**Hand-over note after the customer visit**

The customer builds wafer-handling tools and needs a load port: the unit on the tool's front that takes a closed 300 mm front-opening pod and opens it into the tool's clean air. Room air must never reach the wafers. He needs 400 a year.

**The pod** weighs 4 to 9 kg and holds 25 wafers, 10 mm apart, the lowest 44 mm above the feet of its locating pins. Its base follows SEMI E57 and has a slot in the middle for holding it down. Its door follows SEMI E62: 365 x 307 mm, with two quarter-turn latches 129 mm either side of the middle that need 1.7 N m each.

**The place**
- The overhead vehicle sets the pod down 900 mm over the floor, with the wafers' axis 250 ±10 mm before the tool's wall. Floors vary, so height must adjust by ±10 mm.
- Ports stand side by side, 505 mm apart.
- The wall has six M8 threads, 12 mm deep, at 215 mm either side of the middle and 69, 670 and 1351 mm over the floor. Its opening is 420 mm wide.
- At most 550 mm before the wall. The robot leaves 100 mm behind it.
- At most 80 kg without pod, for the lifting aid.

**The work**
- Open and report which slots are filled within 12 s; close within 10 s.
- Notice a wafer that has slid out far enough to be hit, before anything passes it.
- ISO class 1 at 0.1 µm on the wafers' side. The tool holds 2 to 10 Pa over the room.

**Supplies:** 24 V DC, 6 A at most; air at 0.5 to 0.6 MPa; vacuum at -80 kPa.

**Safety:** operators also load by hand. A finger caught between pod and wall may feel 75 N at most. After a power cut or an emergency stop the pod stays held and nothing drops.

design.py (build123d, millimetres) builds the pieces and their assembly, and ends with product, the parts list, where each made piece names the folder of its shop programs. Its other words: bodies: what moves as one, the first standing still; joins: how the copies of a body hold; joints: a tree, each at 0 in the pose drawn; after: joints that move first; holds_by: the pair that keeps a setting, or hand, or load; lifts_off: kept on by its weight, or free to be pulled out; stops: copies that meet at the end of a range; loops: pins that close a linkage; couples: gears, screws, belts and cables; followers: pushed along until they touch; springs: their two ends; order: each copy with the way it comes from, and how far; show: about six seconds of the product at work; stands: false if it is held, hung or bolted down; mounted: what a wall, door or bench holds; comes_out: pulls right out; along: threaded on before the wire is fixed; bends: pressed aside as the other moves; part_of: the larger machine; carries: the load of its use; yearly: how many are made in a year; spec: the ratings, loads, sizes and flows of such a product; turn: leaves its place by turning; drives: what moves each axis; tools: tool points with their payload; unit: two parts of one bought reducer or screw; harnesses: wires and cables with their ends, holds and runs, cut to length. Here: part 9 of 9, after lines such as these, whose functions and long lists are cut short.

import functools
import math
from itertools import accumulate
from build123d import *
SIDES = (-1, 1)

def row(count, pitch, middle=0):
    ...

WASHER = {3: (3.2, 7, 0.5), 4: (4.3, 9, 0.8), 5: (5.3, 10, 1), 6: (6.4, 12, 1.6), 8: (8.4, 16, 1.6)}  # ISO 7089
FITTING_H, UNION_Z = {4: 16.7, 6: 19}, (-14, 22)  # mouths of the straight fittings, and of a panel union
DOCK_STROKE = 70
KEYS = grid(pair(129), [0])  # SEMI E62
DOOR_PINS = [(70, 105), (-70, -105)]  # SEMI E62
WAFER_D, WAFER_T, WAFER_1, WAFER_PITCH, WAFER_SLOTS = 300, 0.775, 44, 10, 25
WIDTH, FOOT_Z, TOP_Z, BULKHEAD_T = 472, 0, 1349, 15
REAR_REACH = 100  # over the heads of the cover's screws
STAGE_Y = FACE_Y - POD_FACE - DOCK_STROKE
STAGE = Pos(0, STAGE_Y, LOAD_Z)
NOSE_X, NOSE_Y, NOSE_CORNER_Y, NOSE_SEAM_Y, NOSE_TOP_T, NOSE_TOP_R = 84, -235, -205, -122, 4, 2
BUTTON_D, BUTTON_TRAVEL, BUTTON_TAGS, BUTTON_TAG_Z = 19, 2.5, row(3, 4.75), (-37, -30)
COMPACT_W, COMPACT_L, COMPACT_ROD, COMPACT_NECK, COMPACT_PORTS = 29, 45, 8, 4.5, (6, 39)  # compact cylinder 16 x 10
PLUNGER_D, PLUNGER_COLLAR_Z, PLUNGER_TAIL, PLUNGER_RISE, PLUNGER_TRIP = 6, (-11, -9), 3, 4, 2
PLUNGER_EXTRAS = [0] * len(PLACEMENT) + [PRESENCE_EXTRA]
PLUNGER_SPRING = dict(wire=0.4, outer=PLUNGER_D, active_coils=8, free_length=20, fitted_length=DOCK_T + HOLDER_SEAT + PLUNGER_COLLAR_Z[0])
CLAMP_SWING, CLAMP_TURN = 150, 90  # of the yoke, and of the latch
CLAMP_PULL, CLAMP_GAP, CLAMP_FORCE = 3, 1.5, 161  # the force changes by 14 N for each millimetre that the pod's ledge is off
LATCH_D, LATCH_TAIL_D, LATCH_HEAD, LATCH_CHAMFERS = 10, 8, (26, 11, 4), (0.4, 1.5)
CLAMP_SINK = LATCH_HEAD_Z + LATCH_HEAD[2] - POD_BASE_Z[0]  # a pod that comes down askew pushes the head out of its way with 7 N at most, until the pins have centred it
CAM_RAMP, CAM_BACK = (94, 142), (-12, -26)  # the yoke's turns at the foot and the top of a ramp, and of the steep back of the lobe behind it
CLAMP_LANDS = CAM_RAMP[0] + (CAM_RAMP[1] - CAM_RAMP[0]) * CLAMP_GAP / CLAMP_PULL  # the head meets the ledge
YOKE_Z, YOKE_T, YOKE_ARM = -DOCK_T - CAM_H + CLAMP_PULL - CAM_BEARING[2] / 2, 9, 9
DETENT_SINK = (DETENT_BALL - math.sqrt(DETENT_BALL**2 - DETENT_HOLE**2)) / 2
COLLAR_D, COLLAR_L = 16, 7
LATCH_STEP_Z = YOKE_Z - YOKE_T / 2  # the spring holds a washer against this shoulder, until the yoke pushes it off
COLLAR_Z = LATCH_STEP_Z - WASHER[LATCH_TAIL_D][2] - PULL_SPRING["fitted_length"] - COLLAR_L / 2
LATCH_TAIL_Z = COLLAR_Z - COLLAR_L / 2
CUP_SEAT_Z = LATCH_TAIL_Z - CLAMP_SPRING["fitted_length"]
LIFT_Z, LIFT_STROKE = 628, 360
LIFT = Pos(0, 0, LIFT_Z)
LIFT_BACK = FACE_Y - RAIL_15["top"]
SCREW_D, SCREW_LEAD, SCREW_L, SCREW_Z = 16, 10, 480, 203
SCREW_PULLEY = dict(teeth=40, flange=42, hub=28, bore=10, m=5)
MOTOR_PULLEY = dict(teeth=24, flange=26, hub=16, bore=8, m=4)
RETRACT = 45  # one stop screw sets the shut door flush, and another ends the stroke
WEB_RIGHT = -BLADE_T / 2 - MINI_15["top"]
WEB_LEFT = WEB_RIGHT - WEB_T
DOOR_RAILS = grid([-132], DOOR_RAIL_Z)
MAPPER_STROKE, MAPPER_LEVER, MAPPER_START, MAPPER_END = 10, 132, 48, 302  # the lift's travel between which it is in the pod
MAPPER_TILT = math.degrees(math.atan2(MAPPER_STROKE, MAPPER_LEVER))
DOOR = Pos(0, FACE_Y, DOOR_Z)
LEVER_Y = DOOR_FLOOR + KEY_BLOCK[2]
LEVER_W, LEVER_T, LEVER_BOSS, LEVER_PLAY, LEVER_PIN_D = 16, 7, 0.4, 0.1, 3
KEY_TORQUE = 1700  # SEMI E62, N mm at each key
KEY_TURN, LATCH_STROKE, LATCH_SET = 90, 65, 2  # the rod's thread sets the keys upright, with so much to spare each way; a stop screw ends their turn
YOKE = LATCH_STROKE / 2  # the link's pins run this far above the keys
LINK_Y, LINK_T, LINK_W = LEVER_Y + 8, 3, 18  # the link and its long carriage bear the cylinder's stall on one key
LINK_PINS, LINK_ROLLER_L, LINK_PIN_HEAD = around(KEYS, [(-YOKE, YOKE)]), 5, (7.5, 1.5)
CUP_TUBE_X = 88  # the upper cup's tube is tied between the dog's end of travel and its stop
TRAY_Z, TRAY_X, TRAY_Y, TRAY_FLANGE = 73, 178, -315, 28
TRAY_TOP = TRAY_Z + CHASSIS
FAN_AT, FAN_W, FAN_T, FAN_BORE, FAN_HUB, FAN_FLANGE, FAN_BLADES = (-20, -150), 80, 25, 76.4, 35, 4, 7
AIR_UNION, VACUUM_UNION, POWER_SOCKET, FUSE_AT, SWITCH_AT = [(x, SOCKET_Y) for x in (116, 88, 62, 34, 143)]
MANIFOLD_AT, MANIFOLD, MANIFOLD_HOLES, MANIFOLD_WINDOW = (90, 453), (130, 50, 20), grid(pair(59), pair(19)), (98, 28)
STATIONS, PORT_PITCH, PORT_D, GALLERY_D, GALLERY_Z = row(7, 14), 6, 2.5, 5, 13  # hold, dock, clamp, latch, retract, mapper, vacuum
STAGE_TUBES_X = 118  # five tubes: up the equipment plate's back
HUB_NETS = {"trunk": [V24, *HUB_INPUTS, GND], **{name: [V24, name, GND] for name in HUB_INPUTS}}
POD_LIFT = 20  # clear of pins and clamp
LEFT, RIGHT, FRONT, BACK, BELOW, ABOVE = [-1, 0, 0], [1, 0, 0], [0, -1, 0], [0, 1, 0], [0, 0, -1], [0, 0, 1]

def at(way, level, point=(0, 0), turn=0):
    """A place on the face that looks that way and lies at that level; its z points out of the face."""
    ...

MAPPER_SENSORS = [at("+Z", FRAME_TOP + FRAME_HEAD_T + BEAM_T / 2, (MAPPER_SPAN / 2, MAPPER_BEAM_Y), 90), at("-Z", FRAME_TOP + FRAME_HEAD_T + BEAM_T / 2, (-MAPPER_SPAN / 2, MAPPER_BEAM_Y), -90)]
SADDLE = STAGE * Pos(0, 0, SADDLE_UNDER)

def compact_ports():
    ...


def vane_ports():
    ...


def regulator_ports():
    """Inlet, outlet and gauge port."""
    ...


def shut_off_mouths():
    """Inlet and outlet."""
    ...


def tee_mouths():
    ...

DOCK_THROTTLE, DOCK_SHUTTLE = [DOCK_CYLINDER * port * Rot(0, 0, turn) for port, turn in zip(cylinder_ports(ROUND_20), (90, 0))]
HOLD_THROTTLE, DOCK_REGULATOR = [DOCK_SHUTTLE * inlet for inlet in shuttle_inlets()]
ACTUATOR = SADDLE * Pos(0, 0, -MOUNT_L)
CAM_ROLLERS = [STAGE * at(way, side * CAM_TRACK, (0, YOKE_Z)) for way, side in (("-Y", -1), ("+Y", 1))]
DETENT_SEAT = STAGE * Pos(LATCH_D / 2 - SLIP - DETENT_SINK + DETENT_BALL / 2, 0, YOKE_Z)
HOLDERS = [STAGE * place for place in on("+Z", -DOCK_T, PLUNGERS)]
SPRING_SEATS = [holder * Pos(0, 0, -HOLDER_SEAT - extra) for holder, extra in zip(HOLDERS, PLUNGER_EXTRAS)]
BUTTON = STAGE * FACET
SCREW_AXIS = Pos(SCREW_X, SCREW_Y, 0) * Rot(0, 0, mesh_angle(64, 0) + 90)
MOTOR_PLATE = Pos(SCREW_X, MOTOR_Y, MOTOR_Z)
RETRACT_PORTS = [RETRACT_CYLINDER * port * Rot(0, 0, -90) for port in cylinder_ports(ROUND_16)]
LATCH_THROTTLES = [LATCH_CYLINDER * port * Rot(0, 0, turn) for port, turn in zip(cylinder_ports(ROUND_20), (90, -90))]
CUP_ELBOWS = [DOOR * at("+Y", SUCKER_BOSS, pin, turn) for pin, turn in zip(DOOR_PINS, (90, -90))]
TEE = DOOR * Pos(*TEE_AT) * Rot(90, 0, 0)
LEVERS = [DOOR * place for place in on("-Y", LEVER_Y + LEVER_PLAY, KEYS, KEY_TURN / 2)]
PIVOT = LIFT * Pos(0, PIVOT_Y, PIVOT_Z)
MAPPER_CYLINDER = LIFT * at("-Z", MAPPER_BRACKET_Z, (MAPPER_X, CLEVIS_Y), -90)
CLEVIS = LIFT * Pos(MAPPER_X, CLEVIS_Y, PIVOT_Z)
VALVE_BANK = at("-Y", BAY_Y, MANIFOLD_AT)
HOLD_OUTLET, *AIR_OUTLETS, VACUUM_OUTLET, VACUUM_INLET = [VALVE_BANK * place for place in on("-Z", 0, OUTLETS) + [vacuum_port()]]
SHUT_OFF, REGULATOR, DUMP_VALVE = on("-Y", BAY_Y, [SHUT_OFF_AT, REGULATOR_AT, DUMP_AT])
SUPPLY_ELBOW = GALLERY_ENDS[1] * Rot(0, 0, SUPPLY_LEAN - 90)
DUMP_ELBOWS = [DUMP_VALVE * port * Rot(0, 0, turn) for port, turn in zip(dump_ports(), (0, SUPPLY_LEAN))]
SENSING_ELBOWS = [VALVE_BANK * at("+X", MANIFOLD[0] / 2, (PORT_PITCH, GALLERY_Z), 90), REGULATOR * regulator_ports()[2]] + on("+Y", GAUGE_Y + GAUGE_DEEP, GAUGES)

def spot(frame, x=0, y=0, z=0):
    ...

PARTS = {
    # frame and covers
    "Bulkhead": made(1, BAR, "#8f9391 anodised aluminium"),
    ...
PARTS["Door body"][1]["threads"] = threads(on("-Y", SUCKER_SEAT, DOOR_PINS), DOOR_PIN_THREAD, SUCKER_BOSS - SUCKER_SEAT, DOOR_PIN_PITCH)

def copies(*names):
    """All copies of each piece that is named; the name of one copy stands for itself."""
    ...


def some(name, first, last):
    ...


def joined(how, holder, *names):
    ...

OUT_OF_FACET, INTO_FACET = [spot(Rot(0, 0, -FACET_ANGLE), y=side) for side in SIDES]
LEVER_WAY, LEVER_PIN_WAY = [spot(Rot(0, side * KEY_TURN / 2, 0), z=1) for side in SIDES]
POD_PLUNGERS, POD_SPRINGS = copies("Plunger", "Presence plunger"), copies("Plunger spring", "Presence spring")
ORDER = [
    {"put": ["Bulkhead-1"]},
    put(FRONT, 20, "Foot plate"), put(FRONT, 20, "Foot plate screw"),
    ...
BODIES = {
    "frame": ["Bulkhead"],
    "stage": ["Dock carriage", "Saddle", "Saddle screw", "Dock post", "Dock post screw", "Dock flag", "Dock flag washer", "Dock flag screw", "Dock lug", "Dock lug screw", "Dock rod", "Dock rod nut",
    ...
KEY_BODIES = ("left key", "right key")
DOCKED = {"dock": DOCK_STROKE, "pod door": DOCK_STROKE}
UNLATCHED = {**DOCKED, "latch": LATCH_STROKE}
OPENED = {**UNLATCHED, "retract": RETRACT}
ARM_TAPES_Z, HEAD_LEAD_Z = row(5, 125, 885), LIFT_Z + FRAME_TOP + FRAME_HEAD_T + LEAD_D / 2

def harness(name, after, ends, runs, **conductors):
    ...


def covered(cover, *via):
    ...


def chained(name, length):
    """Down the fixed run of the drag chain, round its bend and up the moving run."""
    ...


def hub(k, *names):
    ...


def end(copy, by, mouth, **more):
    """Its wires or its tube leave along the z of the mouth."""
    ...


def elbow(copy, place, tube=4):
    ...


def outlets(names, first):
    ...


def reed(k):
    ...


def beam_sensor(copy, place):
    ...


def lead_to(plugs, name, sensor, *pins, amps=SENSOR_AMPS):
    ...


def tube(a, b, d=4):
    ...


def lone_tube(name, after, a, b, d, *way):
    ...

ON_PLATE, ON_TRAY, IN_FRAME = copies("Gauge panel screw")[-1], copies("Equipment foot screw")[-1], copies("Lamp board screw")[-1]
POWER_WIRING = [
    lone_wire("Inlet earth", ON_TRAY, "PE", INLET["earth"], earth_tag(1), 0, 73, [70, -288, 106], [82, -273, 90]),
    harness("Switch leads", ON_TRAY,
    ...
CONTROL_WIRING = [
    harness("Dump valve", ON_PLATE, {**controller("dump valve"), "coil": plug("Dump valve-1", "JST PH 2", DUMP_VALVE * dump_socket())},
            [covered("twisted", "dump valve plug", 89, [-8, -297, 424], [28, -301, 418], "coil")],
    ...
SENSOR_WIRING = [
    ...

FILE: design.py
    harness("Mapping beam", "Mapper bar screw-2",
            {**hub(2, "IN3", "IN4"), "right": beam_sensor("Mapping sensor-1", LIFT * MAPPER_SENSORS[0]), "left": beam_sensor("Mapping sensor-2", LIFT * MAPPER_SENSORS[1])},
            [*[[f"{name} plug", 52, [-70, y, 647], "pivot"] for name, y in (("IN3", -121), ("IN4", -115))], ["pivot", 70, [-50, -110, 592], "mapper blade 1", 100, "mapper blade 2"],
             ["mapper blade 2", 58, [-56, 50, 587], "bar 1", 71, "left bar"], ["mapper blade 2", 58, [-42, 50, 587], "bar 2", 84, "bar 3", 85, "right bar"],
             *[[f"{hand} bar", 81, [side * 182, 72, 594], f"{hand} arm 1", 125, f"{hand} arm 2", 125, f"{hand} arm 3", 125, f"{hand} arm 4", 125, f"{hand} arm 5",
                96, [side * 190, 74, 1186], [side * 178, 64, 1200], f"{hand} head", 66, [side * 122, 48, HEAD_LEAD_Z], hand] for hand, side in zip(("left", "right"), SIDES)]],
            cables=[lead_to(HUB_NETS, "IN3", "right", 1, 2, 3), lead_to(HUB_NETS, "IN4", "left", 1, 3)]),
]

UNIONS = [end(f"Union-{k}", "fitting", at("+Z", TRAY_Z + UNION_Z[1], point)) for k, point in enumerate((AIR_UNION, VACUUM_UNION), 1)]
HAND_VALVE = [end("Shut-off valve-1", "fitting", SHUT_OFF * mouth) for mouth in shut_off_mouths()]
TEE_ENDS = [end("Vacuum tee-1", "fitting", TEE * mouth) for mouth in tee_mouths()]
REGULATOR_ENDS = [elbow(copy, REGULATOR * port, 6) for copy, port in zip(copies("Regulator elbow"), regulator_ports())]
DUMP_ENDS = [elbow(copy, place, 6) for copy, place in zip(copies("Dump valve elbow"), DUMP_ELBOWS)]
STAGE_AIR = {"hold": elbow("Hold throttle-1", HOLD_THROTTLE), "undock": elbow("Dock throttle-1", DOCK_THROTTLE), "dock": elbow("Dock regulator-1", DOCK_REGULATOR),
             **{name: elbow(f"Throttle-{k}", ACTUATOR * port) for k, (name, port) in enumerate(zip(("clamp", "unclamp"), vane_ports()), 1)}}
LIFT_AIR = {**{name: elbow(copy, place) for name, copy, place in zip(("latch", "unlatch"), copies("Latch throttle"), LATCH_THROTTLES)},
            **{name: elbow(copy, place) for name, copy, place in zip(("shut", "retract"), ("Door regulator-1", "Throttle-3"), RETRACT_PORTS)},
            **{name: elbow(copy, MAPPER_CYLINDER * port) for name, copy, port in zip(("map", "withdraw"), some("Throttle", 4, 5), compact_ports())}, "vacuum": TEE_ENDS[0] | {"after": "Tee screw-1"}}
LIFT_REEDS = {"IN5": "door in", "IN6": "door out", "IN7": "latch in", "IN8": "latch out"}

TUBING = [
    lone_tube("Air inlet", ON_TRAY, UNIONS[0], HAND_VALVE[0], 6, 94),
    lone_tube("Regulator feed", "@air set", HAND_VALVE[1], REGULATOR_ENDS[0], 6, 58),  # these three are straight, and go in while their unit is still loose
    lone_tube("Dump valve feed", "@dump valve", REGULATOR_ENDS[1], DUMP_ENDS[0], 6, 25),
    lone_tube("Manifold feed", "@valve bank", DUMP_ENDS[1], elbow("Supply elbow-1", SUPPLY_ELBOW, 6), 6, 31.5),
    lone_tube("Vacuum inlet", ON_TRAY, UNIONS[1], end("Vacuum fitting-1", "fitting", VACUUM_INLET * Pos(0, 0, FITTING_H[6])), 6, 128, [122, -268, 144], "vacuum 1", 120, "vacuum 2", 104),
    harness("Gauge tubes", ON_PLATE, {name: elbow(copy, place) for name, copy, place in zip(("manifold", "regulator", "vacuum switch", "pressure switch"), some("Elbow", 3, 6), SENSING_ELBOWS)},
            [["manifold", 74, "gauge tubes 2", 113, [150, -267, 586], "vacuum switch"], ["regulator", 127, [158, -288, 335], "gauge tubes 1", 150, "gauge tubes 2", 149, [152, -267, 620], "pressure switch"]],
            cables=[tube("manifold", "vacuum switch"), tube("regulator", "pressure switch")]),
    lone_tube("Upper cup tube", "Tee screw-1", TEE_ENDS[1], elbow("Elbow-1", CUP_ELBOWS[0]), 4, 113, [66, -2, 974], [CUP_TUBE_X - 1, -2, 996], "cup tube", 91, [80, 4, 1075]),
    lone_tube("Lower cup tube", "Tee screw-1", TEE_ENDS[2], elbow("Elbow-2", CUP_ELBOWS[1]), 4, 72, [-56, 3, 966]),
    harness("Stage tubes", IN_FRAME, {**outlets(STAGE_AIR, 1), **{f"{name} port": port for name, port in STAGE_AIR.items()}},
            [["hold valve", 138, [62, -218, 482], "stage tubes 1"], ["undock valve", 145, [76, -212, 472], "stage tubes 1"], ["dock valve", 130, [72, -218, 482], "stage tubes 1"],
             ["clamp valve", 139, [88, -212, 472], "stage tubes 1"], ["unclamp valve", 123, [84, -218, 482], "stage tubes 1"], ["stage tubes 1", 100, "stage tubes 2"],
             ["stage tubes 2", 134, [STAGE_TUBES_X, -256, 735], "tube loop", 225, [117, -342, 756], [79, -381, 740], [41, -342, 723], "tube hanger"],
             ["tube hanger", 54, [42, -266, 725], "clamp port"], ["tube hanger", 86, [42, -245, 721], "unclamp port"],
             ["stage tubes 2", 131, [140, -257, 725], "dock tubes", 137, [140, -376, 756], "tube strip"],
             ["tube strip", 86, [56, -408, 758], "dock port"], ["tube strip", 95, [56, -406, 744], "hold port"], ["tube strip", 97, [44, -392, 754], "undock port"]],
            cables=[tube(f"{name} valve", f"{name} port") for name in STAGE_AIR]),
    harness("Lift lines", IN_FRAME,
            {**outlets(LIFT_AIR, len(STAGE_AIR) + 1), **{f"{name} port": port for name, port in LIFT_AIR.items()}, **hub(2, *LIFT_REEDS), **{name: reed(k) for k, name in enumerate(LIFT_REEDS.values(), 5)}},
            [["latch valve", 104, [98, -219, 428], "plate back 1"], ["unlatch valve", 121, [96, -213, 436], "plate back 1"], ["shut valve", 98, [109, -219, 428], "plate back 1"],
             ["retract valve", 116, [108, -213, 436], "plate back 1"], ["map valve", 95, [120, -219, 428], "plate back 1"], ["withdraw valve", 113, [120, -213, 436], "plate back 1"],
             ["vacuum valve", 110, [131, -215, 436], "plate back 1"],
             ["plate back 1", 110, "plate back 2", 110, "plate back 3", 144, [105, -222, 92], "tray 1", 148, "tray 2", 148, [-138, -175, 83], "tray corner",
              149, [-160, -33, 104], [-198, -24, 140], "wing 1", 150, "wing 2", 150, "wing 3", 126, [-181, -25, 522], "fixed tube comb"], chained("tube", 455),
             ["moving tube comb", 90, [-136, -118, 691], "lift post", 78, "web top"],
             ["lift post", 104, [-68, -134, 708], [-55, -165, 692], "mapper tubes", 67, [-70, -192, 635], "map port"], ["mapper tubes", 98, [-66, -184, 606], "withdraw port"],
             *[[f"{name} plug", 124, [-80, y, 668], [-80, -86, 708], "web top"] for name, y in zip(LIFT_REEDS, row(4, 6, -92))],
             ["web top", 104, [16, -72, 708], "lift plate", 122, [24, -88, 597], "shut port"], ["lift plate", 147, [27, -86, 582], "retract block", 85, [23, -196, 579], "retract port"],
             ["retract block", 75, [19, -194, 575], "door in"], ["retract block", 89, [21, -194, 566], [14, -205, 577], "door out"],
             ["web top", 240, [26, -84, 716], [58, -116, 703], [32, -152, 697], [2, -128, 698], "blade 1", 68, "blade 2"],
             covered("braid", "blade 2", 255, [0, 14, 703], [0, 32, 735], [0, 32, 800], "beam head"),
             ["beam head", 63, "vacuum port"], ["beam head", 150, [-2, 20, 942], [-26, 17, 961], [-62, 19, 957], "latch"],
             ["latch", 107, [-126, 3, 961], "latch port"], ["latch", 65, [-122, 9, 958], "unlatch port"],
             ["latch", 76, [-120, 16, 956], [-110, 17, 978], "latch in"], ["latch", 93, [-130, -3, 966], [-108, 2, 987], "latch out"]],
            cables=[*[tube(f"{name} valve", f"{name} port") for name in LIFT_AIR], *[lead_to(HUB_NETS, name, sensor, 2, 3) for name, sensor in LIFT_REEDS.items()]]),
]
HARNESSES = POWER_WIRING + CONTROL_WIRING + SENSOR_WIRING + TUBING

product = {
    "name": "Load port for 300 mm FOUPs",
    "yearly": 400,
    "part_of": "equipment front end module of a wafer tool",
    "stands": False,
    "mounted": copies("Bulkhead", "Wall bolt", "Foot bolt", "Jack bolt"),
    "pieces": {name: entry if "bought" in entry else {"folder": name.lower().replace(" ", "_"), **entry} for name, (_, entry) in PARTS.items()},
    "bodies": {body: copies(*names) for body, names in BODIES.items()},
    "joins": [
        *joined("press", "Base plate-1", "Base dowel", "Dock rail pin"), *joined("press", "Lower cover-1", "Pane nut"),
        *[join for k in (1, 2) for nut in ("Rear cheek nut", "Rear cover nut") for join in joined("press", f"Rear cheek-{k}", *some(nut, 3 * k - 2, 3 * k))],
        *[join for k in (1, 2) for join in joined("press", f"Roller pin-{k}", "Clamp yoke", f"Cam roller inner-{k}")],
        *joined("press", "Clamp latch-1", "Cross pin"), *joined("press", "Clamp collar-1", "Collar pin"),
        *joined("press", "Floor tray-1", "Tray nut"), *joined("press", "Equipment plate-1", "Equipment nut", "Clip nut", "Controller standoff"),
        *joined("press", "Bulkhead-1", "Lift rail pin"), *joined("press", "Door blade-1", "Beam dowel"),
        *joined("press", "Cam ring-1", "Clamp bush", "Cam post"), *joined("press", "Latch link-1", "Link pin"),
        *joined("press", "Mapper clevis-1", "Clevis pin"), *joined("press", "Lift web-1", "Pivot bearing outer", "Web dowel", "Door rail pin"),
        *[join for k in (1, 2) for join in joined("press", f"Key block-{k}", *some("Key bearing outer", 2 * k - 1, 2 * k)) + joined("press", f"Lever pin-{k}", f"Key lever-{k}", f"Latch key-{k}")],
        *joined("weld", "Stage nose-1", "Nose top"),
        *joined("glue", "Upper panel-1", "Green lens", "Blue lens", "Yellow lens", "Amber lens", "Red lens"),
        *joined("glue", "Lower cover-1", "Label-1"), *joined("glue", "Stage nose-1", "Label-2"), *joined("glue", "Door body-1", "Door seal"),
        *joined("snap", "Equipment plate-1", "Grommet", "Fan grommet"), *joined("snap", "Gauge panel-1", "Vacuum switch", "Pressure switch", "Gauge grommet"),
        *joined("snap", "Floor tray-1", "Power switch"), *joined("snap", "Ball screw-1", "Circlip"),
        *[[lid, duct, "snap"] for lid, duct in zip(copies("Wireway lid", "Riser lid"), copies("Wireway", "Riser"))], *joined("clamp", "DIN rail-1", "Rail stop"), *joined("clamp", "Equipment plate-1", "Edge strip"),
        *joined("clamp", "Door cylinder-1", "Reed holder"), *joined("clamp", "Latch cylinder-1", "Latch reed holder"),
        *joined("rests", "Pod shell-1", "Wafer"),
    ],
    "joints": [  # on the driven joints "after" is an order that the controller has to keep by its sensors; no catch enforces it
        {"name": "dock", "type": "slide", "on": "frame", "moves": "stage", "at": spot(SADDLE), "axis": BACK, "range": [0, DOCK_STROKE]},
        {"name": "clamp", "type": "hinge", "on": "stage", "moves": "clamp cup", "at": spot(SADDLE), "axis": ABOVE, "range": [0, CLAMP_SWING]},
        {"name": "clamp pull", "type": "slide", "on": "clamp cup", "moves": "clamp follower", "at": spot(STAGE, z=YOKE_Z), "axis": BELOW, "range": [0, CLAMP_SINK]},
        {"name": "clamp take-up", "type": "turn-slide", "on": "clamp follower", "moves": "clamp latch", "at": spot(STAGE, z=YOKE_Z), "axis": ABOVE,
         "range": {"slide": [0, CLAMP_PULL], "turn": [CLAMP_TURN - CLAMP_SWING, 0]}, "holds_by": "load"},  # the post stops its turn and the pod's ledge its fall; the rest of the pull goes into the spring
        {"name": "detent", "type": "slide", "on": "clamp follower", "moves": "detent", "at": spot(DETENT_SEAT), "axis": RIGHT, "range": [0, DETENT_SINK + 0.1]},
        *[{"name": f"cam roller {k}", "type": "hinge", "on": "clamp follower", "moves": f"cam roller {k}", "at": spot(roller), "axis": BACK} for k, roller in enumerate(CAM_ROLLERS, 1)],
        {"name": "lift", "type": "slide", "on": "frame", "moves": "lift", "at": spot(LIFT, y=LIFT_BACK), "axis": BELOW, "range": [0, LIFT_STROKE], "after": OPENED},  # its buffers stand OVERTRAVEL beyond
        {"name": "lift screw", "type": "hinge", "on": "frame", "moves": "screw", "at": spot(SCREW_AXIS, z=SCREW_Z), "axis": ABOVE},
        {"name": "lift motor", "type": "hinge", "on": "frame", "moves": "motor", "at": spot(MOTOR_PLATE), "axis": ABOVE},
        {"name": "retract", "type": "slide", "on": "lift", "moves": "door", "at": spot(LIFT, WEB_RIGHT, *DOOR_RAILS[0]), "axis": BACK, "range": [0, RETRACT], "after": UNLATCHED},
        {"name": "latch", "type": "slide", "on": "door", "moves": "link", "at": spot(DOOR, -YOKE, LINK_Y, YOKE), "axis": RIGHT, "range": [0, LATCH_STROKE]},
        *[{"name": key, "type": "hinge", "on": "door", "moves": key, "at": spot(lever), "axis": BACK, "range": [0, KEY_TURN]} for key, lever in zip(KEY_BODIES, LEVERS)],
        {"name": "mapper stroke", "type": "slide", "on": "lift", "moves": "mapper rod", "at": spot(MAPPER_CYLINDER, z=COMPACT_L), "axis": BELOW, "range": [0, MAPPER_STROKE],
         "after": {**OPENED, "lift": MAPPER_START}},  # it may be out anywhere from MAPPER_START to MAPPER_END, and nowhere else
        {"name": "mapper tilt", "type": "hinge", "on": "lift", "moves": "mapper", "at": spot(PIVOT, WEB_LEFT), "axis": RIGHT, "range": [0, MAPPER_TILT]},
        {"name": "fan", "type": "hinge", "on": "frame", "moves": "fan", "at": [*FAN_AT, TRAY_TOP], "axis": ABOVE},
        {"name": "button", "type": "slide", "on": "frame", "moves": "button", "at": spot(BUTTON), "axis": INTO_FACET, "range": [0, BUTTON_TRAVEL]},
        {"name": "pod", "type": "slide", "on": "stage", "moves": "pod", "at": spot(STAGE), "axis": ABOVE, "range": [0, POD_LIFT], "lifts_off": True, "comes_out": True},
        *[{"name": f"plunger {k}", "type": "slide", "on": "stage", "moves": f"plunger {k}", "at": spot(holder), "axis": ABOVE, "range": [0, PLUNGER_RISE + extra], "after": {"pod": POD_LIFT}}
          for k, (holder, extra) in enumerate(zip(HOLDERS, PLUNGER_EXTRAS), 1)],
        {"name": "pod door", "type": "slide", "on": "door", "moves": "pod door", "at": spot(DOOR), "axis": BACK, "range": [0, DOCK_STROKE], "comes_out": True},
    ],
    "stops": [
        {"joint": "dock", "at": 0, "between": ["Saddle-1", "Stop screw-1"]}, {"joint": "dock", "at": DOCK_STROKE, "between": ["Saddle-1", "Stop screw-2"]},
        {"joint": "retract", "at": 0, "between": ["Door blade-1", "Shut stop screw-1"]}, {"joint": "retract", "at": RETRACT, "between": ["Door blade-1", "Retract stop screw-1"]},
        {"joint": "latch", "at": LATCH_STROKE, "between": ["Latch dog-1", "Latch stop screw-1"]},
        {"joint": "mapper stroke", "at": MAPPER_STROKE, "between": ["Mapper blade-1", "Mapper stop screw-1"]},
    ],

    "loops": [
        *[{"type": "slot", "between": [key, "link"], "at": spot(DOOR, x, LEVER_Y + LEVER_T / 2, z), "axis": BACK, "along": LEVER_WAY} for key, (x, z) in zip(KEY_BODIES, LINK_PINS)],
        {"type": "slot", "between": ["mapper", "mapper rod"], "at": spot(CLEVIS), "axis": RIGHT, "along": BACK},
    ],
    "couples": [
        {"follows": "lift screw", "drive": "lift", "ratio": 360 / SCREW_LEAD, "between": ["Ball screw-1", "Ball nut-1"], "unit": True},
        {"follows": "lift motor", "drive": "lift screw", "ratio": SCREW_PULLEY["teeth"] / MOTOR_PULLEY["teeth"], "between": ["Small pulley-1", "Large pulley-1"], "belt": "Timing belt-1"},
    ],
    "followers": [
        {"joint": "clamp pull", "between": ["Cam roller outer-1", "Cam ring-1"], "toward": -1},
        {"joint": "clamp take-up.turn", "between": ["Cross pin-1", "Cam post-2"], "toward": 1},
        {"joint": "detent", "between": ["Detent ball-1", "Clamp latch-1"], "toward": -1},
    ],
    "bends": [[soft, "Pod door-1"] for soft in copies("Suction cup", "Door seal")],
    "springs": [
        {"copy": "Clamp spring-1", "from": ["clamp cup", spot(STAGE, z=CUP_SEAT_Z)], "to": ["clamp latch", spot(STAGE, z=LATCH_TAIL_Z)]},
        {"copy": "Pull spring-1", "from": ["clamp follower", spot(STAGE, z=LATCH_STEP_Z - WASHER[LATCH_TAIL_D][2])], "to": ["clamp latch", spot(STAGE, z=COLLAR_Z + COLLAR_L / 2)]},
        *[{"copy": spring, "from": ["stage", spot(seat)], "to": [f"plunger {k}", spot(seat, z=PLUNGER_SPRING["fitted_length"])]} for k, (spring, seat) in enumerate(zip(POD_SPRINGS, SPRING_SEATS), 1)],
    ],
    "drives": [  # the cylinders at the regulator's 5 bar: rated is their pull, peak their push
        {"joint": "dock", "by": ["Dock cylinder-1", "Dock rod-1"], "rated": 57, "peak": 157, "speed": 70, "brake": False},  # it travels at 1.8 bar, under the 75 N that a finger bears, and holds at 5; it pulls back with 132 N
        {"joint": "clamp", "by": ["Clamp actuator-1", "Clamp shaft-1"], "rated": 1.8, "peak": 1.8, "speed": 180, "brake": False},
        {"joint": "lift", "by": ["Lift motor-1", "Motor shaft-1"], "rated": 290, "peak": 580, "speed": 200, "brake": True},
        {"joint": "retract", "by": ["Door cylinder-1", "Door rod-1"], "rated": 74, "peak": 100, "speed": 60, "brake": False},  # it shuts at 4.3 bar, with half the force that holds the stage
        {"joint": "latch", "by": ["Latch cylinder-1", "Latch rod-1"], "rated": 132, "peak": 157, "speed": 130, "brake": False},
        {"joint": "mapper stroke", "by": ["Mapper cylinder-1", "Mapper rod-1"], "rated": 75, "peak": 100, "speed": 23, "brake": False},
        {"joint": "fan", "by": ["Fan frame-1", "Fan rotor-1"], "rated": 0.004, "peak": 0.008, "speed": 18000, "brake": False},
    ],
    "tools": [{"on": "Dock plate-1", "at": spot(STAGE), "payload_kg": 9}, {"on": "Door face-1", "at": spot(DOOR), "payload_kg": 1.5}],
    "carries": [{"on": copies("Kinematic pin"), "newtons": 90}],
    "order": ORDER,
    # Supply: 24 V DC, 6 A from the tool, through socket, switch and a 6.3 A fuse to the terminals on the rail; the third pin earths tray, frame, rail and drive.
    # From the terminals: controller board 0.5 A by its own 2 A fuse, fan 0.1 A by a 0.5 A fuse.
    # Through the interlock relay, whose coil is in the tool's stop circuit: servo drive 4.2 A by a 5 A fuse; from the controller, brake 0.3 A and seven valves 0.18 A,
    # and by a contact of its own the dump valve, 0.06 A. Its break contact reports to the tool. A stop or a power cut brakes the lift, vents the manifold, and lets the five
    # air valves spring shut, which holds each cylinder where it is. When the relay closes again nothing moves: air and each stroke wait for an output of the controller.
    # Servo drive: motor with brake, and encoder, on a cable each; step, direction, brake and position pass between it and the controller.
    # Controller inputs: button, 4 plunger, 2 dock and 2 lift sensors, 9 reed switches (dock, clamp, retract, latch, mapper), mapping beam, protrusion beam, vacuum, air, interlock.
    # The three hand beams are chained on the lamp board, each receiver lighting the next sender, and come in by its cable. While one is dark or a lead is broken, or if the
    # stage stalls, the firmware (no part of this design) has to undock it. The hold valve's coil is fed through the dock's reed,
    # which the firmware has to find open before the stage sets off; the keys wait for the dock's slot sensor.
    # Controller outputs: 13 valve coils, dump valve, brake, 8 lamps. To the tool: RS-232, parallel I/O with the stop circuit, transport handshake (SEMI E84); each line sinks 25 mA.
    # Air, 5 to 6 bar, and vacuum, -80 kPa, enter by the unions; the air passes hand valve, filter regulator and dump valve. The seventh valve vents the cups to let go.
    # Seven tubes and one cable reach the lift through the drag chain; two tubes and one cable reach the stage by rolling loops. On each, a hub takes the sensors' leads.
    "harnesses": HARNESSES,
    "show": [
        {"light": True, "seconds": 0.3}, {"move": {"button": BUTTON_TRAVEL}, "seconds": 0.2}, {"move": {"button": 0, "clamp": CLAMP_LANDS}, "seconds": 0.65, "steady": True},
        {"move": {"clamp": CAM_RAMP[1], "clamp take-up.slide": CLAMP_PULL - CLAMP_GAP}, "seconds": 0.15, "steady": True}, {"move": {"clamp": CLAMP_SWING}, "seconds": 0.1, "steady": True},
        {"move": DOCKED, "seconds": 1}, {"move": {"latch": LATCH_STROKE}, "seconds": 0.5}, {"move": {"retract": RETRACT}, "seconds": 0.8},
        {"move": {"lift": MAPPER_START}, "seconds": 0.5}, {"move": {"mapper stroke": MAPPER_STROKE}, "seconds": 0.5},
        {"move": {"lift": MAPPER_END, "fan": 3600}, "seconds": 2, "steady": True},
        {"move": {"mapper stroke": 0}, "seconds": 0.5}, {"move": {"lift": LIFT_STROKE}, "seconds": 0.5},
    ],
    "spec": {
        "size": [WIDTH, REAR_REACH - STAGE_Y - NOSE_Y, TOP_Z - FOOT_Z],
        "grams": 70700,
        "wafer": WAFER_D, "volts": 24, "watts": 144, "bar": 6,
        "work": [
            {"drive": "latch", "by": "fluid", "out": "left key", "travel": KEY_TURN, "newtons": len(KEYS) * KEY_TORQUE, "rated": 132},  # both keys together
            {"drive": "clamp", "by": "fluid", "out": "clamp pull", "travel": CLAMP_PULL, "newtons": CLAMP_FORCE, "rated": 1800},
        ],
        "flows": [
            {"of": "air", "bar": 6, "in": [*AIR_UNION, TRAY_Z - 12], "out": spot(VALVE_BANK, STATIONS[0], 0, MANIFOLD[2] + 3), "bore": PORT_D},
            {"of": "vacuum", "bar": 0.8, "in": spot(VALVE_BANK, STATIONS[-1], 0, MANIFOLD[2] + 3), "out": [*VACUUM_UNION, TRAY_Z - 12], "bore": 2},
            {"of": "vacuum", "bar": 0.8, "in": spot(DOOR, DOOR_PINS[0][0] + 3, 1.5, DOOR_PINS[0][1]), "out": spot(VACUUM_OUTLET, z=-MANIFOLD[2] - 3), "bore": 2},
        ],
        "mates": [["Dock plate-1", "load port", spot(STAGE), ABOVE], ["Door face-1", "port door", spot(DOOR), FRONT]],
    },
}
